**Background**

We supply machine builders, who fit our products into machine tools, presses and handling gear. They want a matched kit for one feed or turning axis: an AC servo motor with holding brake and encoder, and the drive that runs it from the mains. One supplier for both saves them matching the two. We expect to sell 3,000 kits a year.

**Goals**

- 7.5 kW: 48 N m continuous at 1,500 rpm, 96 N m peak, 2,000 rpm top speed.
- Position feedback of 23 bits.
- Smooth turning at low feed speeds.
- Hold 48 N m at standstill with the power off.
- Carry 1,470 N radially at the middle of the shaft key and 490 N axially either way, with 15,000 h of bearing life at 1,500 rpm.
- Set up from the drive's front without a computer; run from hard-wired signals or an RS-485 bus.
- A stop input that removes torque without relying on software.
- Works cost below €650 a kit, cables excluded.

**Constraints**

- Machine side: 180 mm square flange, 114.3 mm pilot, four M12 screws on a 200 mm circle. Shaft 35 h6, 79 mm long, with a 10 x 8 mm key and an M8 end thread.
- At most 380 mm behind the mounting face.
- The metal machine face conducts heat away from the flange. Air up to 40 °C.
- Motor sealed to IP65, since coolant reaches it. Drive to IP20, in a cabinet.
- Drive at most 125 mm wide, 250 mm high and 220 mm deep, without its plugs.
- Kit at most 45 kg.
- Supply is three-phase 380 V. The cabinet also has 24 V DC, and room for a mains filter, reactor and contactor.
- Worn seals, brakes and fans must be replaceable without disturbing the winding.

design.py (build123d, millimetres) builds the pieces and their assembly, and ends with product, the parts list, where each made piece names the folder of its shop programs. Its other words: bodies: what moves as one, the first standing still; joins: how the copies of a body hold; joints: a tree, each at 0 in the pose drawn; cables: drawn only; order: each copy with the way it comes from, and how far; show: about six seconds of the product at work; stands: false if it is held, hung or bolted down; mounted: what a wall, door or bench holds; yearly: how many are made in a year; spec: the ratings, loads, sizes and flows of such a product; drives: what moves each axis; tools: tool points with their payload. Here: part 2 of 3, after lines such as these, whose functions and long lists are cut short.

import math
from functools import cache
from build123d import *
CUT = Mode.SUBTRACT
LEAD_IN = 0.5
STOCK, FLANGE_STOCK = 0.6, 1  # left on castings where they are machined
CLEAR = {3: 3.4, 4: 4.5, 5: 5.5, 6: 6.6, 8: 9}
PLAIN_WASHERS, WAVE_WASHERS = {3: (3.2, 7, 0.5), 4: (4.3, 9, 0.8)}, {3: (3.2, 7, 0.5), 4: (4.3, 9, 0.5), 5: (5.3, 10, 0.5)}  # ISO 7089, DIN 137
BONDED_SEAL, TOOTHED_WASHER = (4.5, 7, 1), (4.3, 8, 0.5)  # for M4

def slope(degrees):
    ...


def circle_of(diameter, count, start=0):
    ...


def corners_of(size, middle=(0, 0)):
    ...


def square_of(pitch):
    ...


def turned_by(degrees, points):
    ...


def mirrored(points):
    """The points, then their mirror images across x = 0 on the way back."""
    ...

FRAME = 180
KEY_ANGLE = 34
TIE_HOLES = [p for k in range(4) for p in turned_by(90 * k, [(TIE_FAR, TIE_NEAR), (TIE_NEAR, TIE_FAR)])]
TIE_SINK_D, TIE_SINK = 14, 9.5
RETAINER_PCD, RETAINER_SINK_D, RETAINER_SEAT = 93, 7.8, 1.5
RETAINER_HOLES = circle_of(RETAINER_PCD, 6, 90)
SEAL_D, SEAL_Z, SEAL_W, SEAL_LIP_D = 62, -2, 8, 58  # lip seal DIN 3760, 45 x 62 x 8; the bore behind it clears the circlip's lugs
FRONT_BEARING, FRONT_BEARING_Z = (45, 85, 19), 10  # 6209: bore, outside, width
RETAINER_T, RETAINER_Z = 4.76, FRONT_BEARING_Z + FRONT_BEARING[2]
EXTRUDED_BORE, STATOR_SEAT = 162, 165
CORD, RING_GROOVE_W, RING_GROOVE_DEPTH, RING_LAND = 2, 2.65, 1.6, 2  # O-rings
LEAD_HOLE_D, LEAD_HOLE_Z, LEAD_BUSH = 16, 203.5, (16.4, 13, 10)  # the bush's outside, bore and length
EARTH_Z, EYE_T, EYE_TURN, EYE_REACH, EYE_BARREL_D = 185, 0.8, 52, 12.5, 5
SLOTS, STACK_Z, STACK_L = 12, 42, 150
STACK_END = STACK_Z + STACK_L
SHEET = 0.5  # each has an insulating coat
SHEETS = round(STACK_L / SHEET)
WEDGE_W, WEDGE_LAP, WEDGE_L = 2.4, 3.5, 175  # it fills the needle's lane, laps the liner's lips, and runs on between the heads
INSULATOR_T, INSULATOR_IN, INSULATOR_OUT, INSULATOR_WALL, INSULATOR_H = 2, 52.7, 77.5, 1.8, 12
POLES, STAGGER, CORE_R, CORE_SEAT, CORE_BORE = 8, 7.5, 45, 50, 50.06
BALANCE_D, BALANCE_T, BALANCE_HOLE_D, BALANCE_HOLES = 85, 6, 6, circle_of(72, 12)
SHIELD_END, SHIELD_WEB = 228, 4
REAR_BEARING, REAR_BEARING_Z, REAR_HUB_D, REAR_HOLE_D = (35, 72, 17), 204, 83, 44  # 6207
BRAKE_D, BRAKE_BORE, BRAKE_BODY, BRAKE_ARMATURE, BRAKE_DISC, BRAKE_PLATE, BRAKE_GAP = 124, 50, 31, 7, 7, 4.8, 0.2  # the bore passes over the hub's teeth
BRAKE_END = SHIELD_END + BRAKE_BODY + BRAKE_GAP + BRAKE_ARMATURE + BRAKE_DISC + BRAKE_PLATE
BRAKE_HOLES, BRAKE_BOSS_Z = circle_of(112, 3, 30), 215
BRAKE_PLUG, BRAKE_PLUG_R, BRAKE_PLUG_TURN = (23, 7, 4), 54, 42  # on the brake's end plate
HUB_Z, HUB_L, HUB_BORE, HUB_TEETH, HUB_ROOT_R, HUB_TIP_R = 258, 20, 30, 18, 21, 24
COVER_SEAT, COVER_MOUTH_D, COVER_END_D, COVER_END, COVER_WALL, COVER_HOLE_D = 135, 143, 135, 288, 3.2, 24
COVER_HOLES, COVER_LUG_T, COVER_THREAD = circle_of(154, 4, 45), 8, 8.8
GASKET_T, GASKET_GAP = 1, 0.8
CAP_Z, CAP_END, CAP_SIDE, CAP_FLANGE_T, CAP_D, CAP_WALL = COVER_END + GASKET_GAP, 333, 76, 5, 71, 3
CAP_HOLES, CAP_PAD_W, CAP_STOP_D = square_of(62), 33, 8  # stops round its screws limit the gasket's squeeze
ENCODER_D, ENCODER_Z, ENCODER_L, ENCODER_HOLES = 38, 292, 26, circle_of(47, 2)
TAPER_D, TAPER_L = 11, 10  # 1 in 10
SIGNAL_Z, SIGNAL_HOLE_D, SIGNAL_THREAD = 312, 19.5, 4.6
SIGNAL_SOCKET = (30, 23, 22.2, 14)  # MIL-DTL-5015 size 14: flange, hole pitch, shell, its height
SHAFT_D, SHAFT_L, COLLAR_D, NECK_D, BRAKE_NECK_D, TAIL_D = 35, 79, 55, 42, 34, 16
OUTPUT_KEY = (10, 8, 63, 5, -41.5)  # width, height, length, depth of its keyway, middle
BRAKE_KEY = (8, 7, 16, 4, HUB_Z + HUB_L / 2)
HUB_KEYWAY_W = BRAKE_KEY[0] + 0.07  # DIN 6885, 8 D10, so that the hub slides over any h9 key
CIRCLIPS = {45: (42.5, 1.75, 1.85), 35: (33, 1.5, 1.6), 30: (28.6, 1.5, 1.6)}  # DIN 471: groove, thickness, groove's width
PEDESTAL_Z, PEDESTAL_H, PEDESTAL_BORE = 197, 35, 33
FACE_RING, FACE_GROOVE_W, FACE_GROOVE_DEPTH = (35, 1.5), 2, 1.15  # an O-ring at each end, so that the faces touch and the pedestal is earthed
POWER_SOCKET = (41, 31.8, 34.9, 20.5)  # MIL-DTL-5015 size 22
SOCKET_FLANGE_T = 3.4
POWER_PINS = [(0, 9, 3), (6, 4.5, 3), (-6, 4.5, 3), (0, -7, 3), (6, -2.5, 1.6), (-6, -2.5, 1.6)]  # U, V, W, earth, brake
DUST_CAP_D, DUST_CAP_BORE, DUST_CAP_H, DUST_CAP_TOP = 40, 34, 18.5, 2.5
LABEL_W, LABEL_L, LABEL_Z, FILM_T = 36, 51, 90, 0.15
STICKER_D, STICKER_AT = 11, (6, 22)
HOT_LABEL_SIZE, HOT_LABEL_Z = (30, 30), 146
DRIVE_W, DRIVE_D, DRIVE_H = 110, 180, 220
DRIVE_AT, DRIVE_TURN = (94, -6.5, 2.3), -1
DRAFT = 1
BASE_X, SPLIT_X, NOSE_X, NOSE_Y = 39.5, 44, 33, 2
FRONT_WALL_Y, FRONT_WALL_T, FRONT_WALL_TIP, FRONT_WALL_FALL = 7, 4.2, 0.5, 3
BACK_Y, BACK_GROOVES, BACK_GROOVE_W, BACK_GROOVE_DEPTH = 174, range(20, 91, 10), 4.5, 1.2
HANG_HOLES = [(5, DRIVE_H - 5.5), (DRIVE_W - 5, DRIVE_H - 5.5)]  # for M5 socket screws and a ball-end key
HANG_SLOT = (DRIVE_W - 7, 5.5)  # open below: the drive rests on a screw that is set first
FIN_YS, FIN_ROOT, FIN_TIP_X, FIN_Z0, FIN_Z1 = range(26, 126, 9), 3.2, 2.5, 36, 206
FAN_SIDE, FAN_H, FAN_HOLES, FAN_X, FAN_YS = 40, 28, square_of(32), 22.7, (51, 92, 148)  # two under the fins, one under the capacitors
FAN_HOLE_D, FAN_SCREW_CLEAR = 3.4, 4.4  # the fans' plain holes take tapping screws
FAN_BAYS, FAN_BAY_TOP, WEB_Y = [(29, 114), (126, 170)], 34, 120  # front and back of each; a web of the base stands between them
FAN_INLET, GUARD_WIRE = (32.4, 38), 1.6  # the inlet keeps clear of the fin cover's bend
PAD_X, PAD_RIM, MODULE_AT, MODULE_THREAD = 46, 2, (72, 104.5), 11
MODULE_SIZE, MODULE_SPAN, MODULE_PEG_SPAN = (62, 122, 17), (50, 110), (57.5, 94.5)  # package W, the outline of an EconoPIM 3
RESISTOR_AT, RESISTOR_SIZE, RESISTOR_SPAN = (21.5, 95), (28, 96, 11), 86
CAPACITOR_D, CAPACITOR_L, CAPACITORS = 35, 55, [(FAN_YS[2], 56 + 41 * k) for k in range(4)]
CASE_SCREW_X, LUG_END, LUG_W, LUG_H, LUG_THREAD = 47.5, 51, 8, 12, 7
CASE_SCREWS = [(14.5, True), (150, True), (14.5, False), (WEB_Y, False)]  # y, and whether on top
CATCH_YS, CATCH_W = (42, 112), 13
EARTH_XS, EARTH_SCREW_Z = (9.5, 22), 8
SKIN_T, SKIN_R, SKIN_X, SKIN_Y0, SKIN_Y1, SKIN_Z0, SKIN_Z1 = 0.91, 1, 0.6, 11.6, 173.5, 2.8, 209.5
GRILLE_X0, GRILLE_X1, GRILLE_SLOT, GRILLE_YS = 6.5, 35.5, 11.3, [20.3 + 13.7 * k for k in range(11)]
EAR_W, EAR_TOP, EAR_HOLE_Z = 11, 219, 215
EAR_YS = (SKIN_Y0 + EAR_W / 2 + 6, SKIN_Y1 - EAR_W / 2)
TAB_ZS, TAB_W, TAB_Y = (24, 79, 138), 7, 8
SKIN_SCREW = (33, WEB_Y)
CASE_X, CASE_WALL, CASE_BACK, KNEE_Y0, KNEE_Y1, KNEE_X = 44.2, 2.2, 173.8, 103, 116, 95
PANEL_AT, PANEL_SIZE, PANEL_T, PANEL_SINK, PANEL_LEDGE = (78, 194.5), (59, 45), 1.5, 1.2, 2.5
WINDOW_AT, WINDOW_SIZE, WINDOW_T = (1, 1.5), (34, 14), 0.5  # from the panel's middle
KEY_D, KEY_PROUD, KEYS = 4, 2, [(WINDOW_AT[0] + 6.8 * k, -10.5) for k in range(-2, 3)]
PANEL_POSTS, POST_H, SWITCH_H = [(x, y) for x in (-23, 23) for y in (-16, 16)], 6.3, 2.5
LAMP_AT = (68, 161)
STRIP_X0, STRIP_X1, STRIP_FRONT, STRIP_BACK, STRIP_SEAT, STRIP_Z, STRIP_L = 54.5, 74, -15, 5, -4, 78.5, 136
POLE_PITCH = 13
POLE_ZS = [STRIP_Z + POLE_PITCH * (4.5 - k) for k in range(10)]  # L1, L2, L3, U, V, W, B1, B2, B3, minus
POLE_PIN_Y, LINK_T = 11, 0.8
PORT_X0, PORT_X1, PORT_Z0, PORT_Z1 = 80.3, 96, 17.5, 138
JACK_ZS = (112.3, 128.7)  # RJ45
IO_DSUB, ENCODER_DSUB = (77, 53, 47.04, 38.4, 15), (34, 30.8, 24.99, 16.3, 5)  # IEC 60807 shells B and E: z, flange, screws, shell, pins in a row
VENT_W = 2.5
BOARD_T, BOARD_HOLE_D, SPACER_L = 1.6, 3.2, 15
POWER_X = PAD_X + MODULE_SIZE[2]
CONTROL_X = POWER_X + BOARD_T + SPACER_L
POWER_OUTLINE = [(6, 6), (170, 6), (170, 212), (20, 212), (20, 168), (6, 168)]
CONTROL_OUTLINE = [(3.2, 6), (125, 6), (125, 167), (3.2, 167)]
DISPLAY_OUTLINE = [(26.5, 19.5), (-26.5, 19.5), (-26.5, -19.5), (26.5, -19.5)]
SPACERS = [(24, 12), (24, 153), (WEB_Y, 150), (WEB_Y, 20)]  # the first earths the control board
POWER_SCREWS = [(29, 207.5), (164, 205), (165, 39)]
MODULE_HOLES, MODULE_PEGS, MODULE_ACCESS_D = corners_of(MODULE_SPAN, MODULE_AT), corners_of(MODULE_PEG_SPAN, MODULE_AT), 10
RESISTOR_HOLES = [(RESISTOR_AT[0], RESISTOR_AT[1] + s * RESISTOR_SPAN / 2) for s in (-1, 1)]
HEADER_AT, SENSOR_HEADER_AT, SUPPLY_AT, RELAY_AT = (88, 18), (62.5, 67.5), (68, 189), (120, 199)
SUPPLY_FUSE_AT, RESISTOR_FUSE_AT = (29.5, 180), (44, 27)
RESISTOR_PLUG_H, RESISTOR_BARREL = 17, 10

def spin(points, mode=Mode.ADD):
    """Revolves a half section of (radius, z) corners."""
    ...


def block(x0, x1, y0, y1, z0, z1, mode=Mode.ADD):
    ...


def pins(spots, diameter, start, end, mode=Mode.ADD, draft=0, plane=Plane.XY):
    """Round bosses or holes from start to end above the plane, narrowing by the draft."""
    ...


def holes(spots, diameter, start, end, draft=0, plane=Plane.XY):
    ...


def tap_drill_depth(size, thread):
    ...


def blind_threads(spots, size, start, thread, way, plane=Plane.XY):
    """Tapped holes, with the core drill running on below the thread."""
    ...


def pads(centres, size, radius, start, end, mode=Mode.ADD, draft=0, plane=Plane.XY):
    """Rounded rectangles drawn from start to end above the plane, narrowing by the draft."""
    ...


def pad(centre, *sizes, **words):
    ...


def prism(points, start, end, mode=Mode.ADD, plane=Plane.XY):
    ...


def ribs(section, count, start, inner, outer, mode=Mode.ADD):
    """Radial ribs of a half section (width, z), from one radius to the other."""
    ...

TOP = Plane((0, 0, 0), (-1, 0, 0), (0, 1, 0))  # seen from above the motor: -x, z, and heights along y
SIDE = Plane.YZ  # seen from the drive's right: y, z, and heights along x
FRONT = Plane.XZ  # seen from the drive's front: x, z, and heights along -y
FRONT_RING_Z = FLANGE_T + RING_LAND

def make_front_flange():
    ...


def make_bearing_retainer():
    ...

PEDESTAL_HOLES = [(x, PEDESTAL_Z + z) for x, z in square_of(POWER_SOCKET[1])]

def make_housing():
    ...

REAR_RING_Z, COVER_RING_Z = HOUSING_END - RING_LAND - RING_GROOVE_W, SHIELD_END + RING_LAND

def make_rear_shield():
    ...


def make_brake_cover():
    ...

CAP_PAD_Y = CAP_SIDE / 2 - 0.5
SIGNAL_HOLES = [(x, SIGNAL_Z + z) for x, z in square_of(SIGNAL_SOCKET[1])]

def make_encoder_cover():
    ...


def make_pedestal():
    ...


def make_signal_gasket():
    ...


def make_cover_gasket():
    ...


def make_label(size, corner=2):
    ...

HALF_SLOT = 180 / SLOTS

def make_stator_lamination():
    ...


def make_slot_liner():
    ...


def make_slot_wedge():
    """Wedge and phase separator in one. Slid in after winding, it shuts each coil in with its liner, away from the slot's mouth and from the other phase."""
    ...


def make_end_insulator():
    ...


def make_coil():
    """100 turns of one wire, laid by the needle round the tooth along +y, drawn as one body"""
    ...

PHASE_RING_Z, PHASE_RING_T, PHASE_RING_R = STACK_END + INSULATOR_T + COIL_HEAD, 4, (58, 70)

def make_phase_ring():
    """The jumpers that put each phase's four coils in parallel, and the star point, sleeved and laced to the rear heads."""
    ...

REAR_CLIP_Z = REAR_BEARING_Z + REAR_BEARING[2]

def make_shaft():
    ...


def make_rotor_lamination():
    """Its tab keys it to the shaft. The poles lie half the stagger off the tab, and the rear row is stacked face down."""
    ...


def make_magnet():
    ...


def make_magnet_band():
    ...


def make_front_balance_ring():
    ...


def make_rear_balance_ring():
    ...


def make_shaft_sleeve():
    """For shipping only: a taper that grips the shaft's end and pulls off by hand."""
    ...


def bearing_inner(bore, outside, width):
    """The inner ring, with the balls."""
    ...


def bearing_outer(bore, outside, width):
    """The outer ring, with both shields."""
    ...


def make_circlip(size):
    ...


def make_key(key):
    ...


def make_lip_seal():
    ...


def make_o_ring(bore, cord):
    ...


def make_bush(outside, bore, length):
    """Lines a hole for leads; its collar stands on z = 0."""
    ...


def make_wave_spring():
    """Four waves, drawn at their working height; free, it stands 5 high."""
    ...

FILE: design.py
def hub_teeth(play):
    root, tip = HUB_ROOT_R + play, HUB_TIP_R + play
    return [p for k in range(HUB_TEETH) for p in turned_by(360 * k / HUB_TEETH, [(root, -2.3 - play), (tip, -1.4 - play), (tip, 1.4 + play), (root, 2.3 + play)])]


def make_brake_body():
    """Coil body, armature and end plate on three spacers. Unpowered, its springs press the armature on the disc."""
    armature = BRAKE_BODY + BRAKE_GAP
    plate = armature + BRAKE_ARMATURE + BRAKE_DISC
    with BuildPart() as brake:
        spin([(BRAKE_BORE / 2, 0), (BRAKE_D / 2 - LEAD_IN, 0), (BRAKE_D / 2, LEAD_IN), (BRAKE_D / 2, BRAKE_BODY), (BRAKE_BORE / 2, BRAKE_BODY)])
        spin([(31, 7), (46, 7), (46, BRAKE_BODY), (31, BRAKE_BODY)], CUT)
        for start, thickness in ((armature, BRAKE_ARMATURE), (plate, BRAKE_PLATE)):
            spin([(30, start), (BRAKE_D / 2 - 1, start), (BRAKE_D / 2 - 1, start + thickness), (30, start + thickness)])
        holes(BRAKE_HOLES, 13, BRAKE_BODY, plate + BRAKE_PLATE)
        pins(circle_of(113, 3, 90), 8, BRAKE_BODY, plate)
        pins(circle_of(104, 6), 7, BRAKE_BODY, armature)
        holes(BRAKE_HOLES, CLEAR[6], 0, BRAKE_BODY)
    return brake.part


def make_brake_coil():
    with BuildPart() as coil:
        spin([(31, 7), (46, 7), (46, BRAKE_BODY - 1), (31, BRAKE_BODY - 1)])
    return coil.part


def make_brake_disc():
    with BuildPart() as disc:
        pins([(0, 0)], 99, 0, BRAKE_DISC)
        prism(hub_teeth(0.1), 0, BRAKE_DISC, CUT)
    return disc.part


def make_brake_hub():
    """Its teeth are bevelled where the disc comes on; the brake is released while it is fitted, so that the disc finds them."""
    _, height, _, depth, _ = BRAKE_KEY
    with BuildPart() as hub:
        pins([(0, 0)], 41, 0, HUB_L)
        prism(hub_teeth(0), 6, HUB_L - 1)
        spin([(HUB_ROOT_R, HUB_L - 1), (HUB_TIP_R + 1, HUB_L - 4), (HUB_TIP_R + 1, HUB_L - 1)], CUT)
        holes([(0, 0)], HUB_BORE, 0, HUB_L)
        block(-HUB_KEYWAY_W / 2, HUB_KEYWAY_W / 2, 0, HUB_BORE / 2 - depth + height + 0.3, 0, HUB_L, CUT)
    return hub.part


def make_encoder_body():
    """On a plate spring whose two feet keep it from turning."""
    foot = COVER_END - ENCODER_Z
    with BuildPart() as body:
        spin([(8.05, 0), (ENCODER_D / 2, 0), (ENCODER_D / 2, ENCODER_L, 1.5), (4.5, ENCODER_L), (4.5, 18), (17, 18), (17, 9), (8.05, 9)])
        for side in (-1, 1):
            block(side * 17.6, side * 18.4, -5, 5, foot, 0.5)
            block(side * 17.6, side * 27.5, -5, 5, foot, foot + 0.8)
        holes(ENCODER_HOLES, CLEAR[3], foot, foot + 0.8)
    return body.part


ENCODER_CLAMP = TAPER_L + 4


def make_encoder_hub():
    """The hub and its glass disc. The taper locks itself and carries the torque either way; the centre screw only draws it on."""
    with BuildPart() as hub:
        spin([(TAPER_D / 2, 0), (8, 0), (8, 11), (16, 11), (16, 12), (8, 12), (8, ENCODER_CLAMP), (CLEAR[4] / 2, ENCODER_CLAMP), (CLEAR[4] / 2, TAPER_L + 1),
              (TAPER_D / 2 - (TAPER_L + 1) / 20, TAPER_L + 1)])
    return hub.part


def receptacle(sizes, contacts, barrel):
    side, pitch, shell, height = sizes
    top = SOCKET_FLANGE_T + height
    with BuildPart() as socket:
        pad((0, 0), (side, side), 3, 0, SOCKET_FLANGE_T)
        spin([(0, -8), (barrel / 2, -8), (barrel / 2, 1), (shell / 2, 1), (shell / 2, top - 1), (shell / 2 - 1, top), (shell / 2 - 2.5, top), (shell / 2 - 2.5, top - 12), (0, top - 12)])
        block(-1.5, 1.5, shell / 2 - 4, shell / 2 - 2, top - 12, top - 1)
        for x, y, d in contacts:
            pins([(x, y)], d, -12, top - 3)
        holes(square_of(pitch), 3.2, 0, SOCKET_FLANGE_T)
    return socket.part


def make_power_receptacle():
    return receptacle(POWER_SOCKET, POWER_PINS, 29)


def make_encoder_receptacle():
    return receptacle(SIGNAL_SOCKET, [(x, y, 1.2) for x, y in [(0, 0), *circle_of(9, 6)]], 18.5)


def make_dust_cap():
    """Hangs from its top face; the tether loops down to the receptacle's flange."""
    r, drop, strap = DUST_CAP_D / 2, DUST_CAP_TOP + POWER_SOCKET[3] + SOCKET_FLANGE_T, 1.5
    grip, root = DUST_CAP_BORE / 2, POWER_SOCKET[0] / 2
    with BuildPart() as cap:
        spin([(0, -0.6), (13.5, -0.6), (14.5, 0), (r + 0.8, 0, 1), (r + 0.8, -2.2), (r, -2.6), (r, -DUST_CAP_H, 0.8), (grip, -DUST_CAP_H), (grip, -DUST_CAP_TOP), (0, -DUST_CAP_TOP)])
        pad((r + 2, 0), (14, 9), 4, -2, -0.2)
        with BuildSketch(Plane.XZ):
            with Locations((-root, -drop / 2 - 0.2)):
                Circle(drop / 2 - 0.2)
                Circle(drop / 2 - 0.2 - strap, mode=CUT)
                Rectangle(drop, 2 * drop, align=(Align.MIN, Align.CENTER), mode=CUT)
        extrude(amount=2.5, both=True)
        block(-root, -r + 1, -2.5, 2.5, -0.4 - strap, -0.4)
    return cap.part


def make_test_sticker():
    with BuildPart() as sticker:
        pins([(0, 0)], STICKER_D, 0, FILM_T)
    return sticker.part


def make_ring_terminal():
    with BuildPart() as lug:
        pins([(0, 0)], 8, 0, EYE_T)
        block(0, EYE_REACH - 5, -1.5, 1.5, 0, EYE_T)
        pins([(0, EYE_BARREL_D / 2)], EYE_BARREL_D, EYE_REACH - 6.5, EYE_REACH, plane=SIDE)
        holes([(0, EYE_BARREL_D / 2)], 3.3, EYE_REACH - 6.5, EYE_REACH, plane=SIDE)
        holes([(0, 0)], 4.3, 0, EYE_T)
    return lug.part


CAP_HEADS = {3: (5.5, 2.5), 4: (7, 3), 5: (8.5, 4), 6: (10, 5), 8: (13, 6)}  # ISO 4762: head, key
PAN_HEADS = {2.2: (4.2, 1.8), 3: (5.6, 2.4), 4: (8, 3.1), 4.2: (8, 3.4)}  # ISO 7045 and tapping screws: head, its height


def shank(size, length):
    return [(0, -length), (size * 0.39, -length), (size / 2, -length + size * 0.11), (size / 2, 0)]


@cache
def make_cap_screw(size, length):
    head, key = CAP_HEADS[size]
    with BuildPart() as screw:
        spin([*shank(size, length), (head / 2, 0), (head / 2, size * 0.9), (head * 0.45, size), (0, size)])
        with BuildSketch(Plane.XY.offset(size)):
            RegularPolygon(key / 2, 6, major_radius=False)
        extrude(amount=-size * 0.55, mode=CUT)
    return screw.part


@cache
def make_pan_screw(size, length):
    head, height = PAN_HEADS[size]
    with BuildPart() as screw:
        spin([*shank(size, length), (head / 2, 0), (head / 2, height, height * 0.55), (0, height)])
        for plane in (Plane.XZ, Plane.YZ):
            prism(mirrored([(size * 0.2, height * 0.4), (size * 0.5, height)]), -size * 0.11, size * 0.11, CUT, plane)
    return screw.part


def make_washer(bore, outside, thickness):
    with BuildPart() as washer:
        pins([(0, 0)], outside, 0, thickness)
        holes([(0, 0)], bore, 0, thickness)
    return washer.part


# ---- Drive: chassis and covers
def drafted(x):
    """How far top and bottom of chassis and case have drawn in at x."""
    return abs(x - SPLIT_X) * slope(DRAFT)


def front_wall_y(x):
    return FRONT_WALL_Y + (BASE_X - x) * slope(DRAFT)


def on_end(x, y, top, depth=0):
    """A place on the case's top or bottom, with z pointing out of it."""
    z = drafted(x)
    return Location((x, y, DRIVE_H - z if top else z), (0, DRAFT if top else 180 - DRAFT, 0)) * Pos(0, 0, -depth)


def on_front_wall(x, z):
    return Location((x, front_wall_y(x), z)) * Rot(0, 0, -DRAFT) * Rot(90, 0, 0)


LUG_FACES = [on_end(CASE_SCREW_X, y, top, CASE_WALL) for y, top in CASE_SCREWS]


def between(x0, x1, first, second, mode=Mode.ADD):
    """A body from one rectangle (y0, y1, z0, z1) at x0 to another at x1."""
    with BuildPart() as body:
        prism([(x0, first[0]), (x1, second[0]), (x1, second[1]), (x0, first[1])], -1, DRIVE_H + 1)
        prism([(x0, first[2]), (x1, second[2]), (x1, second[3]), (x0, first[3])], 1, -DRIVE_D - 1, Mode.INTERSECT, FRONT)
    add(body.part, mode=mode)


def heatsink_openings():
    """The capacitors reach through the base into the air stream, and the fans stand in bays at its foot."""
    with BuildPart() as openings:
        pins(CAPACITORS, CAPACITOR_D + 2.5, SPLIT_X, BASE_X, draft=3, plane=SIDE)
        for front, back in FAN_BAYS:
            pad(((front + back) / 2, FAN_BAY_TOP / 2 - 5), (back - front, FAN_BAY_TOP + 10), 2, SPLIT_X, BASE_X, draft=2, plane=SIDE)
    return openings.part


def heatsink_cores():
    """Hollows that keep the nose and the module's bosses thin."""
    with BuildPart() as cores:
        pad((NOSE_Y + 4.6, DRIVE_H / 2), (3.6, DRIVE_H - 7), 1.2, SPLIT_X, NOSE_X + 4.5, draft=4, plane=SIDE)
        pins(MODULE_HOLES, 3.9, PAD_X + STOCK, PAD_X - 9, draft=3.5, plane=SIDE)
    return cores.part


def back_groove():
    with BuildPart() as groove:
        prism(mirrored([(BACK_GROOVE_W / 2 + 0.5, DRIVE_D), (BACK_GROOVE_W / 2 - 0.5, DRIVE_D - BACK_GROOVE_DEPTH)]), 0, DRIVE_H)
    return groove.part


def hang_slot():
    with BuildPart() as slot:
        pad((HANG_SLOT[0], 0), (CLEAR[5] + 0.5, 2 * HANG_SLOT[1] + CLEAR[5]), 2.6, -DRIVE_D, -BACK_Y, draft=2, plane=FRONT)
    return slot.part


def lug_threads():
    """One tapped hole for a case screw in each lug."""
    with BuildPart() as hole:
        spin([(0, 1), (1.5, 1), (1.5, -LUG_THREAD), (1.25, -LUG_THREAD), (1.25, -tap_drill_depth(3, LUG_THREAD)), (0, -tap_drill_depth(3, LUG_THREAD))])
    return [place * hole.part for place in LUG_FACES]


@cache
def heatsink_casting():
    def ends(x, more=0):
        return drafted(x) + more, DRIVE_H - drafted(x) - more

    wall_back, tip_lean = FRONT_WALL_Y + FRONT_WALL_T, (BASE_X - FRONT_WALL_TIP) * slope(DRAFT)
    with BuildPart() as casting:
        between(BASE_X, SPLIT_X, (NOSE_Y + drafted(BASE_X), BACK_Y + 1, *ends(BASE_X)), (NOSE_Y, BACK_Y + 1, *ends(SPLIT_X)))
        between(NOSE_X, BASE_X, (NOSE_Y + drafted(NOSE_X), wall_back - 0.11, *ends(NOSE_X)), (NOSE_Y + drafted(BASE_X), wall_back, *ends(BASE_X)))
        fillet(casting.edges().filter_by(Axis.Z).group_by(Axis.X)[0].sort_by(Axis.Y)[0], 2.5)
        between(FRONT_WALL_TIP, NOSE_X, (front_wall_y(FRONT_WALL_TIP), wall_back - tip_lean, *ends(NOSE_X, FRONT_WALL_FALL)), (front_wall_y(NOSE_X), wall_back - 0.11, *ends(NOSE_X)))
        for x in (0, DRIVE_W):
            between(x, SPLIT_X, (BACK_Y + drafted(x), DRIVE_D, *ends(x)), (BACK_Y, DRIVE_D, *ends(SPLIT_X)))
        corners = casting.edges().filter_by(Axis.Y, tolerance=3).filter_by(lambda edge: edge.center().Y > BACK_Y).group_by(Axis.X)
        fillet(corners[0] + corners[-1], 3)
        with Locations(*[(x, 0, 0) for x in BACK_GROOVES]):
            add(back_groove(), mode=CUT)
        pads([(y, (FIN_Z0 + FIN_Z1) / 2) for y in FIN_YS], (FIN_ROOT, FIN_Z1 - FIN_Z0), 0.6, BASE_X, FIN_TIP_X, draft=1.2, plane=SIDE)
        pad((wall_back + 1, EARTH_SCREW_Z + 0.8), (7.5, 9), 1, BASE_X, FIN_TIP_X, draft=DRAFT, plane=SIDE)  # takes the earth screws' threads
        floor = SKIN_Z0 + SKIN_T
        pad((SKIN_SCREW[1], floor + 4), (9, 8), 1, BASE_X, SKIN_SCREW[0] - 5, draft=DRAFT, plane=SIDE)
        pins(MODULE_HOLES, 11, BASE_X, PAD_X - 17, draft=2, plane=SIDE)
        pad(MODULE_AT, [size + 2 * PAD_RIM for size in MODULE_SIZE[:2]], 5, SPLIT_X, PAD_X + STOCK, draft=5, plane=SIDE)
        pins(RESISTOR_HOLES, 9, BASE_X, BASE_X - 3, draft=3, plane=SIDE)
        pins(SPACERS + POWER_SCREWS, 8.2, SPLIT_X, POWER_X + STOCK, draft=2, plane=SIDE)
        for y, top in CASE_SCREWS:
            sign, z = (-1, DRIVE_H) if top else (1, 0)
            lug = lambda x: (y - LUG_W / 2 + drafted(x) * 2, y + LUG_W / 2 - drafted(x) * 2, z + sign * (CASE_WALL + drafted(x)), z + sign * (CASE_WALL + LUG_H - drafted(x) * 2))
            between(SPLIT_X, LUG_END, lug(SPLIT_X), lug(LUG_END))
        pads([(y - 4, DRIVE_H) for y in CATCH_YS], (CATCH_W - 1, 4), 0.5, BASE_X - 0.5, SPLIT_X, CUT, draft=2, plane=SIDE)  # for a blade to lift the case's edge
        pads([(TAB_Y, z) for z in TAB_ZS], (8, TAB_W + 1.2), 0, 0, SKIN_X + SKIN_T, CUT, plane=SIDE)
        add([heatsink_openings(), heatsink_cores(), hang_slot()], mode=CUT)
    return casting.part


def make_heatsink():
    with BuildPart() as heatsink:
        add(heatsink_casting())
        pad(MODULE_AT, [size + 2 * PAD_RIM + 1 for size in MODULE_SIZE[:2]], 5, PAD_X, PAD_X + 1, CUT, plane=SIDE)
        holes(SPACERS + POWER_SCREWS, 10, POWER_X, POWER_X + 1, plane=SIDE)
        blind_threads(SPACERS + POWER_SCREWS, 3, POWER_X, LUG_THREAD + 1, -1, SIDE)
        blind_threads(MODULE_HOLES, 5, PAD_X, MODULE_THREAD, -1, SIDE)
        holes(RESISTOR_HOLES, 4, SPLIT_X, BASE_X - 3, plane=SIDE)
        holes([(y, EAR_HOLE_Z) for y in EAR_YS], 3, SPLIT_X, BASE_X, plane=SIDE)
        holes(HANG_HOLES, CLEAR[5], -DRIVE_D, -BACK_Y, plane=FRONT)
        add(lug_threads(), mode=CUT)
        with Locations(*[on_front_wall(x, EARTH_SCREW_Z) for x in EARTH_XS]):
            Cylinder(2, 20, mode=CUT)
        holes([SKIN_SCREW], 3, 0, 15)
    return heatsink.part


FAN_SCREWS = [(FAN_X + x, y + v) for y in FAN_YS for x, v in FAN_HOLES]
# Slots in the fin cover: middles, size, corner radius
SKIN_SLOTS = [([((GRILLE_X0 + GRILLE_X1) / 2, y) for y in GRILLE_YS], (GRILLE_X1 - GRILLE_X0, GRILLE_SLOT), 0.8),
              ([(FAN_X, y) for y in FAN_YS], FAN_INLET, 16)]
TONGUES = [(front + 1.5, back - 1.5) for front, back in FAN_BAYS]  # of the floor, under the fans
SKIN_TOP_X, SKIN_FOOT_X, SKIN_TONGUE_X = BASE_X - 0.5, BASE_X - 0.5, FAN_X + FAN_SIDE / 2
EAR_RELIEF = 1.2


def make_fin_cover():
    t, r = SKIN_T, SKIN_R
    ear_root = BASE_X - t - r
    with BuildPart() as cover:
        prism([(SKIN_TOP_X, SKIN_Z1), (SKIN_X, SKIN_Z1, r + t), (SKIN_X, SKIN_Z0, r + t), (SKIN_FOOT_X, SKIN_Z0), (SKIN_FOOT_X, SKIN_Z0 + t),
               (SKIN_X + t, SKIN_Z0 + t, r), (SKIN_X + t, SKIN_Z1 - t, r), (SKIN_TOP_X, SKIN_Z1 - t)], -SKIN_Y0, -SKIN_Y1, plane=FRONT)
        for front, back in TONGUES:
            block(SKIN_FOOT_X, SKIN_TONGUE_X, front, back, SKIN_Z0, SKIN_Z0 + t)
        pads([((TAB_Y + SKIN_Y0) / 2, z) for z in TAB_ZS], (SKIN_Y0 - TAB_Y, TAB_W), 0, SKIN_X, SKIN_X + t, plane=SIDE)
        for y in EAR_YS:
            block(ear_root, BASE_X, y - EAR_W / 2 - EAR_RELIEF, y + EAR_W / 2 + EAR_RELIEF, SKIN_Z1 - t, SKIN_Z1, CUT)
            prism([(ear_root, SKIN_Z1 - t), (BASE_X, SKIN_Z1 - t, r + t - 0.001), (BASE_X, EAR_TOP), (BASE_X - t, EAR_TOP), (BASE_X - t, SKIN_Z1, r - 0.001), (ear_root, SKIN_Z1)],
                  -y + EAR_W / 2, -y - EAR_W / 2, plane=FRONT)
        holes([(y, EAR_HOLE_Z) for y in EAR_YS], CLEAR[3], BASE_X, BASE_X - t, plane=SIDE)
        pads(*SKIN_SLOTS[0], SKIN_Z1 - t, SKIN_Z1, CUT)
        pads(*SKIN_SLOTS[1], SKIN_Z0, SKIN_Z0 + t, CUT)
        holes(FAN_SCREWS, FAN_SCREW_CLEAR, SKIN_Z0, SKIN_Z0 + t)
        holes([SKIN_SCREW], CLEAR[3], SKIN_Z0, SKIN_Z0 + t)
    return cover.part


def case_body(wall):
    """The case's outside (wall 0), or the room in it, open to the chassis and the back plate."""
    right, knee, lean = DRIVE_W - wall, KNEE_X - wall, (DRIVE_W - CASE_X) * slope(0.55) * bool(wall)
    left, back = CASE_X - wall, CASE_BACK + wall
    with BuildPart() as body:
        prism([(left, wall), (right, wall + lean, 0.6 if wall else 1.5), (right, KNEE_Y0 - wall * 0.4, 8 - wall), (knee, KNEE_Y1 - wall * 0.4, 6 + wall), (knee, back - drafted(knee)), (left, back)], 0, DRIVE_H)
        ends = [(x, (x - SPLIT_X) * slope(DRAFT) + wall) for x in (left - 1, DRIVE_W + 1)]
        prism([*ends, *[(x, DRIVE_H - z) for x, z in reversed(ends)]], 1, -back - 1, Mode.INTERSECT, FRONT)
    return body.part


def case_front_openings(outward=0):
    with BuildPart() as openings:
        pad(PANEL_AT, (PANEL_SIZE[0] + 0.4, PANEL_SIZE[1] + 0.4), 1.2, outward, -PANEL_SINK, plane=FRONT)
        pad(PANEL_AT, [size - 2 * PANEL_LEDGE for size in PANEL_SIZE], 1, outward, -3, plane=FRONT)
        pad(((STRIP_X0 + STRIP_X1) / 2, STRIP_Z), (STRIP_X1 - STRIP_X0 + 1, STRIP_L + 1), 0.5, outward, -3, plane=FRONT)
        pad(((PORT_X0 + PORT_X1) / 2, (PORT_Z0 + PORT_Z1) / 2), (PORT_X1 - PORT_X0, PORT_Z1 - PORT_Z0), 0.5, outward, -3, plane=FRONT)
        pins([LAMP_AT], 3.6, outward, -3, plane=FRONT)
    return openings.part


def case_end_openings(top, outward=0.5):
    """Screw holes; on top two slots for a blade, underneath the air inlets."""
    plane = Plane(on_end(CASE_SCREW_X, 0, top))
    with BuildPart() as openings:
        pins([(0, y) for y, side in CASE_SCREWS if side == top], CLEAR[3], outward, -CASE_WALL - 0.2, plane=plane)
        if top:
            pads([(-0.3, y) for y in CATCH_YS], (2.2, CATCH_W), 0.4, outward, -CASE_WALL - 0.2, plane=plane)
        else:
            pads([(-24, y) for y in range(28, 106, 7)], (32, VENT_W), 1, outward, -CASE_WALL - 0.2, plane=plane)
    return openings.part


def case_side_vents():
    """Air outlets in the set-back part of the side."""
    with BuildPart() as vents:
        pads([(146, z) for z in range(130, 201, 7)], (36, VENT_W), 1, KNEE_X - CASE_WALL, KNEE_X, plane=SIDE)
    return vents.part


def make_case():
    with BuildPart() as case:
        add(case_body(0))
        add([case_body(CASE_WALL), case_front_openings(), case_end_openings(True), case_end_openings(False), case_side_vents()], mode=CUT)
    return case.part


def make_display_panel():
    """Its face is at z = 0 and looks along +z; the posts behind it carry the display board."""
    with BuildPart() as panel:
        pad((0, 0), PANEL_SIZE, 1, 0, -PANEL_T)
        pins(PANEL_POSTS, 4.6, -PANEL_T, -PANEL_T - POST_H, draft=DRAFT)
        holes(PANEL_POSTS, 1.8, -PANEL_T - POST_H, -PANEL_T - 0.3, draft=0.6)
        pad(WINDOW_AT, [size + 0.3 for size in WINDOW_SIZE], 0.6, 0, -WINDOW_T, CUT)
        pad(WINDOW_AT, [size - 2 for size in WINDOW_SIZE], 0.5, 0, -PANEL_T, CUT)
        holes(KEYS, KEY_D + 0.5, 0, -PANEL_T)
    return panel.part


def make_display_window():
    with BuildPart() as window:
        pad((0, 0), WINDOW_SIZE, 0.5, 0, WINDOW_T)
    return window.part


KEYPAD_WEB, KEY_STEM_D, KEY_PLAY = 0.8, 3.8, 0.15  # the play keeps the stems off their switches
KEYPAD_FEET = [(KEYS[2][0] + side * 17.5, KEYS[2][1]) for side in (-1, 1)]


def make_keypad():
    """Five keys on a web that two feet hold against the back of the panel, at z = 0; each has a stem down to its switch."""
    with BuildPart() as keypad:
        pad(KEYS[2], (39, 6), 1.5, 0, -KEYPAD_WEB)
        pins(KEYS, KEY_D, 0, PANEL_T + KEY_PROUD, draft=3)
        fillet(keypad.edges().group_by(Axis.Z)[-1], 0.7)
        pins(KEYS, KEY_STEM_D, -KEYPAD_WEB, SWITCH_H + KEY_PLAY - POST_H, draft=3)
        pins(KEYPAD_FEET, 2.6, -KEYPAD_WEB, -POST_H - 0.3, draft=3)
    return keypad.part


FOIL_T = 0.5
INSULATOR_SHEET = [(10, 159), (37, 159), (37, 169), (126, 169), (126, 201), (10, 201)]


def make_insulating_sheet():
    """Covers the chassis under the auxiliary supply, its fuse and the relay."""
    with BuildPart() as sheet:
        prism([(x, y, 2) for x, y in INSULATOR_SHEET], 0, FOIL_T)
    return sheet.part


def bare_board(corners, drilled):
    with BuildPart() as board:
        prism(corners, 0, BOARD_T)
        for spots, diameter in drilled:
            holes(spots, diameter, 0, BOARD_T)
    return board.part


POWER_HOLES = [(SPACERS + POWER_SCREWS, BOARD_HOLE_D), (MODULE_HOLES, MODULE_ACCESS_D)]
CONTROL_HOLES = [(SPACERS, BOARD_HOLE_D)]
POLE_HOLE_D, CLIP_PINS = 2.3, (-17.35, -9.75, 9.75, 17.35)  # clips for a 6.3 x 32 fuse
SUPPLY_FUSE_PINS = [(SUPPLY_FUSE_AT[0], SUPPLY_FUSE_AT[1] + along) for along in CLIP_PINS]
RESISTOR_FUSE_PINS = [(RESISTOR_FUSE_AT[0] + along, RESISTOR_FUSE_AT[1]) for along in CLIP_PINS]
# The module's pins lie on a grid of 3.81, along its sides and its ends
MODULE_PINS = [(MODULE_AT[0] + x, MODULE_AT[1] + y) for x, y in [
    *[(-29.2, 3.81 * (k + leg)) for k in range(-10, 11, 4) for leg in (-0.5, 0.5)], *[(29.2, 3.81 * k) for k in (11, 10, 7, 6, 2, 1, -3, -4, -7, -8, -9, -10, -11)],
    *[(3.81 * k, 59.06) for k in (-3.5, -2.5, -0.5, 0.5, 2.5, 3.5)], *[(3.81 * k, -59.06) for k in (-2.5, -1.5, 2.5, 3.5)]]]
LEAD_HOLES = [([(POLE_PIN_Y, z) for z in POLE_ZS], POLE_HOLE_D), ([(y, z + s * 5) for y, z in CAPACITORS for s in (-1, 1)], 2), (MODULE_PEGS, 2.5), (MODULE_PINS, 1.6),
              ([(RELAY_AT[0] + s * 13.8, RELAY_AT[1] - 6) for s in (-1, 1)], 1.8), (SUPPLY_FUSE_PINS + RESISTOR_FUSE_PINS, 2)]
DSUB_PEG_Y, JACK_PEG_Y = 6.9, 7.1
PEG_HOLES = [*[(DSUB_PEG_Y, z + s * span / 2) for z, _, span, *_ in (IO_DSUB, ENCODER_DSUB) for s in (-1, 1)], *[(JACK_PEG_Y, z + s * 11.43 / 2) for z in JACK_ZS for s in (-1, 1)]]
DISPLAY_HOLES = [(PANEL_POSTS, 2.4)]


def make_power_board():
    return bare_board(POWER_OUTLINE, [*POWER_HOLES, *LEAD_HOLES])


def make_control_board():
    return bare_board(CONTROL_OUTLINE, [*CONTROL_HOLES, (PEG_HOLES, BOARD_HOLE_D)])


def make_display_board():
    return bare_board(DISPLAY_OUTLINE, DISPLAY_HOLES)


# ---- Drive: bought parts. Those on a board stand on z = 0, and are drawn without their solder pins
STRIP_X = (STRIP_X0 + STRIP_X1) / 2


def make_terminal_strip():
    with BuildPart() as strip:
        block(STRIP_X0, STRIP_X1, STRIP_FRONT, STRIP_BACK, STRIP_Z - STRIP_L / 2, STRIP_Z + STRIP_L / 2)
        pads([(STRIP_X, z) for z in POLE_ZS], (STRIP_X1 - STRIP_X0, 11), 0, -STRIP_FRONT, -STRIP_SEAT - 1.5, CUT, plane=FRONT)
        pads([(STRIP_X + 5, z) for z in POLE_ZS], (1, 4), 0, -STRIP_SEAT, -STRIP_BACK, CUT, plane=FRONT)
        pads([(x, STRIP_FRONT + 3.5) for x in (STRIP_X0, STRIP_X1)], (0.8, 1.5), 0, 0, DRIVE_H, CUT)  # the cover's beads catch here
        holes([(STRIP_X, z) for z in POLE_ZS], 6, -STRIP_SEAT, -STRIP_BACK + 1, plane=FRONT)
    return strip.part


def make_terminal_contact():
    """A plate with a tapped collar, and a leg that runs back and down into the power board."""
    seat, leg, board = STRIP_SEAT, 4.5, POWER_X + BOARD_T - STRIP_X
    with BuildPart() as contact:
        block(-5.5, leg + 1, seat, seat + 1.5, -5, 5)
        pins([(0, 0)], 6, -seat, -seat - 4, plane=FRONT)
        prism([(leg, seat), (leg + 1, seat), (leg + 1, POLE_PIN_Y + 0.5, 2), (board + 0.8, POLE_PIN_Y + 0.5), (board + 0.8, POLE_PIN_Y + 1.5), (board, POLE_PIN_Y + 1.5),
               (board, POLE_PIN_Y - 1.5), (board + 0.8, POLE_PIN_Y - 1.5), (board + 0.8, POLE_PIN_Y - 0.5), (leg, POLE_PIN_Y - 0.5, 1)], -2, 2)
        pins([(POLE_PIN_Y, 0)], POLE_HOLE_D - 0.1, board, board - BOARD_T - 1.5, plane=SIDE)
        holes([(0, 0)], 4, -seat, -seat - 4, plane=FRONT)
    return contact.part


def make_terminal_cover():
    left, right = STRIP_X0 - 1, STRIP_X1 + 1
    with BuildPart() as cover:
        prism([(left, STRIP_FRONT + 4), (left, STRIP_FRONT - 1.4, 0.8), (left + 3, STRIP_FRONT - 1.4), (left + 3, STRIP_FRONT - 1), (right - 3, STRIP_FRONT - 1), (right - 3, STRIP_FRONT - 1.4),
               (right, STRIP_FRONT - 1.4, 0.8), (right, STRIP_FRONT + 4), (STRIP_X1, STRIP_FRONT + 4), (STRIP_X1 - 0.3, STRIP_FRONT + 3), (STRIP_X1, STRIP_FRONT + 2.8),
               (STRIP_X1, STRIP_FRONT), (STRIP_X0, STRIP_FRONT), (STRIP_X0, STRIP_FRONT + 2.8), (STRIP_X0 + 0.3, STRIP_FRONT + 3), (STRIP_X0, STRIP_FRONT + 4)],
              STRIP_Z - STRIP_L / 2, STRIP_Z + STRIP_L / 2)
    return cover.part


def make_terminal_link():
    """Two tongues under neighbouring screws, joined round the barrier by a turned-up back."""
    back = STRIP_X0 - STRIP_X - 0.3
    with BuildPart() as link:
        for y in (-POLE_PITCH / 2, POLE_PITCH / 2):
            block(back - LINK_T, 4.2, y - 4.5, y + 4.5, 0, LINK_T)
            holes([(0, y)], 4.3, 0, LINK_T)
        block(back - LINK_T, back, -POLE_PITCH / 2 - 4.5, POLE_PITCH / 2 + 4.5, 0, 6.5)
    return link.part


def make_power_module():
    width, length, height = MODULE_SIZE
    spots = corners_of(MODULE_SPAN)
    with BuildPart() as module:
        pad((0, 0), (width, length), 3, 0, height)
        pads([(x + math.copysign(4, x), y + math.copysign(4, y)) for x, y in spots], (19, 19), 5.5, 0, height - 4, CUT)
        holes(spots, CLEAR[5], 0, height)
    return module.part

def make_capacitor():
    r = CAPACITOR_D / 2
    with BuildPart() as can:
        spin([(0, 0), (r, 0, 1), (r, 4), (r - 0.8, 5), (r, 6), (r, CAPACITOR_L, 1.5), (r - 4, CAPACITOR_L), (r - 4, CAPACITOR_L - 0.4), (0, CAPACITOR_L - 0.4)])
    return can.part


def make_braking_resistor():
    width, length, height = RESISTOR_SIZE
    with BuildPart() as resistor:
        pad((0, 0), (width, length), 1, 0, 2)
        pad((0, 0), (width, length - 22), 1, 0, height)
        for x in range(-9, 10, 6):
            block(x - 1, x + 1, -length / 2, length / 2, height - 1, height, CUT)
        holes([(0, s * RESISTOR_SPAN / 2) for s in (-1, 1)], CLEAR[4], 0, 2)
    return resistor.part


def make_potted(width, length, height):
    """A relay, a potted supply, a stacking header or a pair of plugs, as its outer block"""
    with BuildPart() as box:
        pad((0, 0), (width, length), 0.8, 0, height)
    return box.part


def make_plug(length, width, height):
    """A keyed header with its plug in it, as one body"""
    with BuildPart() as plug:
        pad((0, 0), (length, width), 0, 0, height - 2)
        pad((0, 0), (length - 1.4, width - 1.6), 0, 0, height)
        block(-1.5, 1.5, 0, width / 2, 0, height)
    return plug.part


def make_fan_frame():
    with BuildPart() as frame:
        pad((0, 0), (FAN_SIDE, FAN_SIDE), 3, 0, FAN_H)
        holes([(0, 0)], FAN_SIDE - 2, 0, FAN_H)
        pins([(0, 0)], 22, FAN_H - 4, FAN_H)
        ribs([(1, FAN_H - 3), (1, FAN_H)], 4, 45, 10, FAN_SIDE / 2)
        holes(FAN_HOLES, FAN_HOLE_D, 0, FAN_H)
    return frame.part


def make_fan_impeller():
    with BuildPart() as impeller:
        pins([(0, 0)], 22, 2, FAN_H - 4)
        for k in range(5):
            radial = Plane.YZ.rotated((0, 0, 72 * k))
            prism([(-6, 4), (-4.8, 4), (6, FAN_H - 7), (4.8, FAN_H - 7)], 8, 17.3, plane=radial)
    return impeller.part


def make_fan_guard():
    """Welded wire: three rings on a cross with four eyes, drawn flat"""
    with BuildPart() as guard:
        with BuildSketch():
            for radius in (18.6, 12.4, 6.2):
                Circle(radius + GUARD_WIRE / 2)
                Circle(radius - GUARD_WIRE / 2, mode=CUT)
            for angle in (45, -45):
                Rectangle(2 * math.hypot(*FAN_HOLES[0]), GUARD_WIRE, rotation=angle)
            with Locations(*FAN_HOLES):
                Circle(FAN_SCREW_CLEAR / 2 + GUARD_WIRE)
                Circle(FAN_SCREW_CLEAR / 2, mode=CUT)
        extrude(amount=GUARD_WIRE)
    return guard.part


def make_resistor_plug():
    """A tab in the board with its sleeved flag receptacle, whose lead leaves along -y"""
    with BuildPart() as plug:
        pad((0, 0), (4.5, 9.5), 0.8, 0, RESISTOR_PLUG_H)
        pad((0, -RESISTOR_BARREL / 2), (4.5, RESISTOR_BARREL), 0.8, RESISTOR_PLUG_H - 5, RESISTOR_PLUG_H)
    return plug.part


def make_spacer():
    with BuildPart() as spacer:
        with BuildSketch():
            RegularPolygon(2.75, 6, major_radius=False)
        extrude(amount=SPACER_L)
        spin([*shank(3, 8), (0, 0)])
        holes([(0, 0)], 3, SPACER_L, SPACER_L - 8)
    return spacer.part


def make_rj45_jack():
    """Shielded, latch up; its mouth is at x = 0 and looks along -x."""
    with BuildPart() as jack:
        block(0, 21, -8, 8, 0, 13.5)
        for half, top in ((5.9, 9), (3.2, 10.8), (2, 12.3)):
            block(0, 14, -half, half, 2, top, CUT)
    return jack.part


DSUB_H = 6.3


def d_shape(length, width):
    lean = width * slope(10)
    return [(y, DSUB_H + z, width / 3.5) for y, z in mirrored([(length / 2 - lean, -width / 2), (length / 2, width / 2)])]


def dsub_shell(sizes):
    """Flange, shell and two hexagon posts; the flange's face is at x = 0 and looks along -x."""
    _, flange, screws, shell, _ = sizes
    posts = [(s * screws / 2, DSUB_H) for s in (-1, 1)]
    with BuildPart() as metal:
        pad((0, DSUB_H), (flange, 12.55), 1, 0, 1, plane=SIDE)
        prism(d_shape(shell + 0.8, 7.9), 0, -6, plane=SIDE)
        with BuildSketch(SIDE):
            with Locations(*posts):
                RegularPolygon(2.4, 6, major_radius=False)
        extrude(amount=-5)
        prism(d_shape(shell - 0.4, 6.7), 1, -6, CUT, SIDE)
        holes(posts, 2.8, -5, 0, plane=SIDE)
    return metal.part


def dsub_insert(sizes):
    _, flange, _, shell, row = sizes
    sockets = [(2.29 * (k - (row - 1) / 2) + (0.57 if line else -0.57), DSUB_H + 1.98 * line) for line in (-1, 0, 1) for k in range(row - (row > 5 and line < 0))]
    with BuildPart() as insert:
        block(1, 12, -flange / 2, flange / 2, 0, 12.5)
        prism(d_shape(shell - 0.4, 6.7), 1, -5.9, plane=SIDE)
        holes(sockets, 1.1, -5.9, -3, plane=SIDE)
    return insert.part


def make_charge_lamp():
    """A 3 mm lamp in a right-angle holder; it looks along -x. It is at bus voltage, and stands back behind the case's wall."""
    height = LAMP_AT[0] - POWER_X - BOARD_T
    with BuildPart() as lamp:
        block(6.5, 13, -2.3, 2.3, 0, height + 2.4)
        pins([(0, height)], 3, 6.5, 3.5, plane=SIDE)
        fillet(lamp.edges().group_by(Axis.X)[0], 1.2)
    return lamp.part


def make_digits():
    """Five seven-segment digits."""
    height = POST_H - 0.3
    with BuildPart() as digits:
        pad((0, 0), (34, 13), 0, 0, height)
        with BuildSketch(Plane.XY.offset(height)):
            with GridLocations(6.4, 0, 5, 1):
                with GridLocations(0, 4.2, 1, 3):
                    Rectangle(2.8, 0.8)
                with GridLocations(3.9, 4.2, 2, 2):
                    Rectangle(0.8, 3.3)
        extrude(amount=-0.3, mode=CUT)
    return digits.part


def make_key_switch():
    with BuildPart() as switch:
        pad((0, 0), (4.2, 3.2), 0.3, 0, SWITCH_H - 0.8)
        pins([(0, 0)], 2.2, 0, SWITCH_H)
    return switch.part


FOOT_SIZE = (26, 10, 3.2)


def make_foot():
    with BuildPart() as foot:
        pad((0, 0), FOOT_SIZE[:2], 1, 0, FOOT_SIZE[2])
    return foot.part


# ---- Places
MOTOR = Plane((0, 0, FRAME / 2), (-1, 0, 0), (0, 1, 0)).location
ROTOR = MOTOR * Rot(0, 0, -KEY_ANGLE)
DRIVE = Location(DRIVE_AT, (0, 0, DRIVE_TURN))
PANEL = DRIVE * FRONT.location * Pos(*PANEL_AT, PANEL_T - PANEL_SINK)
DISPLAY = PANEL * Pos(0, 0, -PANEL_T - POST_H)
FLIP = Rot(180, 0, 0)
SOCKET_Y = FRAME / 2 + PEDESTAL_H
SOCKET_TOP, EYE_Y = SOCKET_Y + SOCKET_FLANGE_T, FRAME / 2 + TOOTHED_WASHER[2]
GASKET_SINK = (GASKET_T - GASKET_GAP) / 2
POWER_TOP, CONTROL_TOP = POWER_X + BOARD_T, CONTROL_X + BOARD_T
DISC_Z = SHIELD_END + BRAKE_BODY + BRAKE_GAP + BRAKE_ARMATURE
BRAKE_PLUG_PLACE = MOTOR * Rot(0, 0, -BRAKE_PLUG_TURN)
FAN_Z = SKIN_Z0 + SKIN_T
EARTH_SEATS = [DRIVE * on_front_wall(x, EARTH_SCREW_Z) for x in EARTH_XS]
LINKED = (7, 8)  # B2 and B3: the inner braking resistor


def motor(x, y, z):
    return MOTOR * Pos(x, y, z)


def rotor(z):
    return ROTOR * Pos(0, 0, z)


def on_top(x, z, y, frame=MOTOR):
    return frame * TOP.location * Pos(x, z, y)


def on_side(spot, x):
    return DRIVE * SIDE.location * Pos(*spot, x)


def under(spot, x):
    return on_side(spot, x) * FLIP


def on_front(x, z, y):
    return DRIVE * FRONT.location * Pos(x, z, -y)


def copies(places, piece):
    return [place * piece for place in places]


if __name__ == "__main__":
    half = SHEETS // 2
    assembly = Compound(children=[
        MOTOR * make_housing(),  # Housing-1
        MOTOR * make_front_flange(),  # Front flange-1
        MOTOR * make_rear_shield(),  # Rear shield-1
        MOTOR * make_brake_cover(),  # Brake cover-1
        MOTOR * make_encoder_cover(),  # Encoder cover-1
        motor(0, 0, RETAINER_Z) * make_bearing_retainer(),  # Bearing retainer-1
        *copies([motor(0, 0, STACK_Z + SHEET * k) for k in range(SHEETS)], make_stator_lamination()),  # Stator lamination
        *copies([motor(0, 0, STACK_Z - INSULATOR_T) * Rot(0, 0, HALF_SLOT * (2 * k + 1)) for k in range(SLOTS)], make_slot_liner()),  # Slot liner
        *copies([motor(0, 0, STACK_Z) * FLIP, motor(0, 0, STACK_END)], make_end_insulator()),  # End insulator
        *copies([motor(0, 0, STACK_Z + STACK_L / 2) * Rot(0, 0, 2 * HALF_SLOT * k) for k in range(SLOTS)], make_coil()),  # Coil
        *copies([motor(0, 0, STACK_Z + (STACK_L - WEDGE_L) / 2) * Rot(0, 0, HALF_SLOT * (2 * k + 1)) for k in range(SLOTS)], make_slot_wedge()),  # Slot wedge
        motor(0, 0, PHASE_RING_Z) * make_phase_ring(),  # Phase ring-1
        ROTOR * make_shaft(),  # Shaft-1
        rotor(STACK_Z - BALANCE_T) * make_front_balance_ring(),  # Front balance ring-1
        *copies([rotor(STACK_Z + SHEET * k) if k < half else rotor(STACK_Z + SHEET * (k + 1)) * Rot(0, 180, 0) for k in range(SHEETS)], make_rotor_lamination()),  # Rotor lamination
        rotor(STACK_END) * make_rear_balance_ring(),  # Rear balance ring-1
        *copies([rotor(STACK_Z + row * STACK_L / 2) * Rot(0, 0, STAGGER * (0.5 - row) + 360 * k / POLES) for row in (0, 1) for k in range(POLES)], make_magnet()),  # Magnet
        rotor(STACK_Z) * make_magnet_band(),  # Magnet band-1
        rotor(FRONT_BEARING_Z) * bearing_inner(*FRONT_BEARING),  # Front bearing inner ring-1
        motor(0, 0, FRONT_BEARING_Z) * bearing_outer(*FRONT_BEARING),  # Front bearing outer ring-1
        rotor(REAR_BEARING_Z) * bearing_inner(*REAR_BEARING),  # Rear bearing inner ring-1
        motor(0, 0, REAR_BEARING_Z) * bearing_outer(*REAR_BEARING),  # Rear bearing outer ring-1
        rotor(FRONT_BEARING_Z - CIRCLIPS[45][1]) * make_circlip(45),  # Front circlip-1
        rotor(REAR_CLIP_Z) * make_circlip(35),  # Rear circlip-1
        rotor(HUB_Z + HUB_L) * FLIP * Pos(0, 0, -CIRCLIPS[30][1]) * make_circlip(30),  # Hub circlip-1
        motor(0, 0, REAR_CLIP_Z) * make_wave_spring(),  # Wave spring-1
        motor(0, 0, SEAL_Z) * make_lip_seal(),  # Lip seal-1
        *copies([motor(0, 0, z + RING_GROOVE_W / 2) for z in (FRONT_RING_Z, REAR_RING_Z)], make_o_ring(STATOR_SEAT - 2 * RING_GROOVE_DEPTH, CORD)),  # Housing O-ring
        motor(0, 0, COVER_RING_Z + RING_GROOVE_W / 2) * make_o_ring(COVER_SEAT - 2 * RING_GROOVE_DEPTH, CORD),  # Cover O-ring-1
        on_top(0, OUTPUT_KEY[4], SHAFT_D / 2 - OUTPUT_KEY[3], ROTOR) * make_key(OUTPUT_KEY),  # Output key-1
        on_top(0, BRAKE_KEY[4], HUB_BORE / 2 - BRAKE_KEY[3], ROTOR) * make_key(BRAKE_KEY),  # Brake key-1
        ROTOR * make_shaft_sleeve(),  # Shaft sleeve-1
        motor(0, 0, SHIELD_END) * make_brake_body(),  # Brake body-1
        motor(0, 0, SHIELD_END) * make_brake_coil(),  # Brake coil-1
        rotor(DISC_Z) * make_brake_disc(),  # Brake disc-1
        rotor(HUB_Z) * make_brake_hub(),  # Brake hub-1
        motor(0, 0, ENCODER_Z) * make_encoder_body(),  # Encoder body-1
        rotor(ENCODER_Z) * make_encoder_hub(),  # Encoder hub-1
        rotor(ENCODER_Z + ENCODER_CLAMP) * make_cap_screw(4, 12),  # Encoder centre screw-1
        *copies([motor(x, y, COVER_END + 0.8) for x, y in ENCODER_HOLES], make_pan_screw(3, 6)),  # Encoder screw
        *copies([motor(x, y, TIE_SINK) * FLIP for x, y in TIE_HOLES], make_cap_screw(8, 30)),  # Flange screw
        *copies([motor(x, y, RETAINER_SEAT) * FLIP for x, y in RETAINER_HOLES] + [motor(x, y, CAP_Z + CAP_FLANGE_T) for x, y in CAP_HOLES], make_washer(*BONDED_SEAL)),  # Screw seal
        *copies([motor(x, y, RETAINER_SEAT - BONDED_SEAL[2]) * FLIP for x, y in RETAINER_HOLES], make_cap_screw(4, 35)),  # Retainer screw
        *copies([motor(x, y, SHIELD_END) for x, y in TIE_HOLES], make_cap_screw(8, 25)),  # Shield screw
        *copies([motor(x, y, SHIELD_END + BRAKE_BODY) for x, y in BRAKE_HOLES], make_cap_screw(6, 40)),  # Brake screw
        *copies([motor(x, y, SHIELD_END + COVER_LUG_T) for x, y in COVER_HOLES], make_washer(*WAVE_WASHERS[5])),  # Brake cover washer
        *copies([motor(x, y, SHIELD_END + COVER_LUG_T + WAVE_WASHERS[5][2]) for x, y in COVER_HOLES], make_cap_screw(5, 16)),  # Brake cover screw
        *copies([motor(x, y, CAP_Z + CAP_FLANGE_T + BONDED_SEAL[2]) for x, y in CAP_HOLES], make_cap_screw(4, 12)),  # Encoder cover screw
        motor(0, 0, COVER_END - GASKET_SINK) * make_cover_gasket(),  # Cover gasket-1
        on_top(0, SIGNAL_Z, CAP_PAD_Y - GASKET_SINK) * make_signal_gasket(),  # Signal gasket-1
        on_top(0, SIGNAL_Z, CAP_PAD_Y + GASKET_GAP) * make_encoder_receptacle(),  # Encoder receptacle-1
        *copies([on_top(x, z, CAP_PAD_Y + GASKET_GAP + SOCKET_FLANGE_T) for x, z in SIGNAL_HOLES], make_pan_screw(3, 8)),  # Receptacle screw
        on_top(0, LEAD_HOLE_Z, FRAME / 2) * make_bush(*LEAD_BUSH),  # Lead bush-1
        BRAKE_PLUG_PLACE * Pos(0, BRAKE_PLUG_R, BRAKE_END) * make_potted(*BRAKE_PLUG),  # Brake plug-1
        on_top(0, EARTH_Z, FRAME / 2) * make_washer(*TOOTHED_WASHER),  # Toothed washer-1
        on_top(0, EARTH_Z, EYE_Y) * Rot(0, 0, EYE_TURN) * make_ring_terminal(),  # Earth lug-1
        on_top(0, EARTH_Z, EYE_Y + EYE_T) * make_pan_screw(4, 8),  # Motor earth screw-1
        *copies([on_top(0, PEDESTAL_Z, y) for y in (FRAME / 2 + FACE_GROOVE_DEPTH / 2, SOCKET_Y - FACE_GROOVE_DEPTH / 2)], make_o_ring(*FACE_RING)),  # Pedestal O-ring
        on_top(0, PEDESTAL_Z, FRAME / 2) * make_pedestal(),  # Pedestal-1
        on_top(0, PEDESTAL_Z, SOCKET_Y) * make_power_receptacle(),  # Power receptacle-1
        *copies([on_top(x, z, SOCKET_TOP) for x, z in PEDESTAL_HOLES], make_washer(*PLAIN_WASHERS[3])),  # Pedestal washer
        *copies([on_top(x, z, SOCKET_TOP + PLAIN_WASHERS[3][2]) for x, z in PEDESTAL_HOLES], make_washer(*WAVE_WASHERS[3])),  # Pedestal spring washer
        *copies([on_top(x, z, SOCKET_TOP + PLAIN_WASHERS[3][2] + WAVE_WASHERS[3][2]) for x, z in PEDESTAL_HOLES], make_cap_screw(3, 45)),  # Pedestal screw
        on_top(0, PEDESTAL_Z, SOCKET_TOP + POWER_SOCKET[3] + DUST_CAP_TOP) * make_dust_cap(),  # Dust cap-1
        on_top(1, LABEL_Z, FRAME / 2) * make_label((LABEL_W, LABEL_L)),  # Rating label-1
        on_top(*STICKER_AT, FRAME / 2) * make_test_sticker(),  # Test sticker-1
        on_top(1, HOT_LABEL_Z, FRAME / 2) * make_label(HOT_LABEL_SIZE),  # Hot surface label-1
        DRIVE * make_heatsink(),  # Heatsink-1
        DRIVE * make_fin_cover(),  # Fin cover-1
        DRIVE * make_case(),  # Case-1
        on_side((0, 0), SPLIT_X) * make_insulating_sheet(),  # Insulating sheet-1
        on_side(RESISTOR_AT, SPLIT_X) * make_braking_resistor(),  # Braking resistor-1
        *copies([on_side(spot, SPLIT_X + 2) for spot in RESISTOR_HOLES], make_pan_screw(4, 8)),  # Resistor screw
        on_side((0, 0), POWER_X) * make_power_board(),  # Power board-1
        under(MODULE_AT, POWER_X) * make_power_module(),  # Power module-1
        *copies([on_side(spot, PAD_X + 4) for spot in MODULE_HOLES], make_cap_screw(5, 12)),  # Module screw
        *copies([under(spot, POWER_X) for spot in CAPACITORS], make_capacitor()),  # Bus capacitor
        on_side(SUPPLY_AT, POWER_TOP) * make_potted(70, 40, 23.5),  # Auxiliary supply-1
        on_side(RELAY_AT, POWER_TOP) * make_potted(30.4, 15.9, 25.2),  # Charging relay-1
        on_side(HEADER_AT, POWER_TOP) * make_potted(30.5, 5, SPACER_L),  # Board header-1
        on_side(SENSOR_HEADER_AT, POWER_TOP) * make_potted(5, 10.2, SPACER_L),  # Sensor header-1
        on_side((0, LAMP_AT[1]), POWER_TOP) * make_charge_lamp(),  # Charge lamp-1
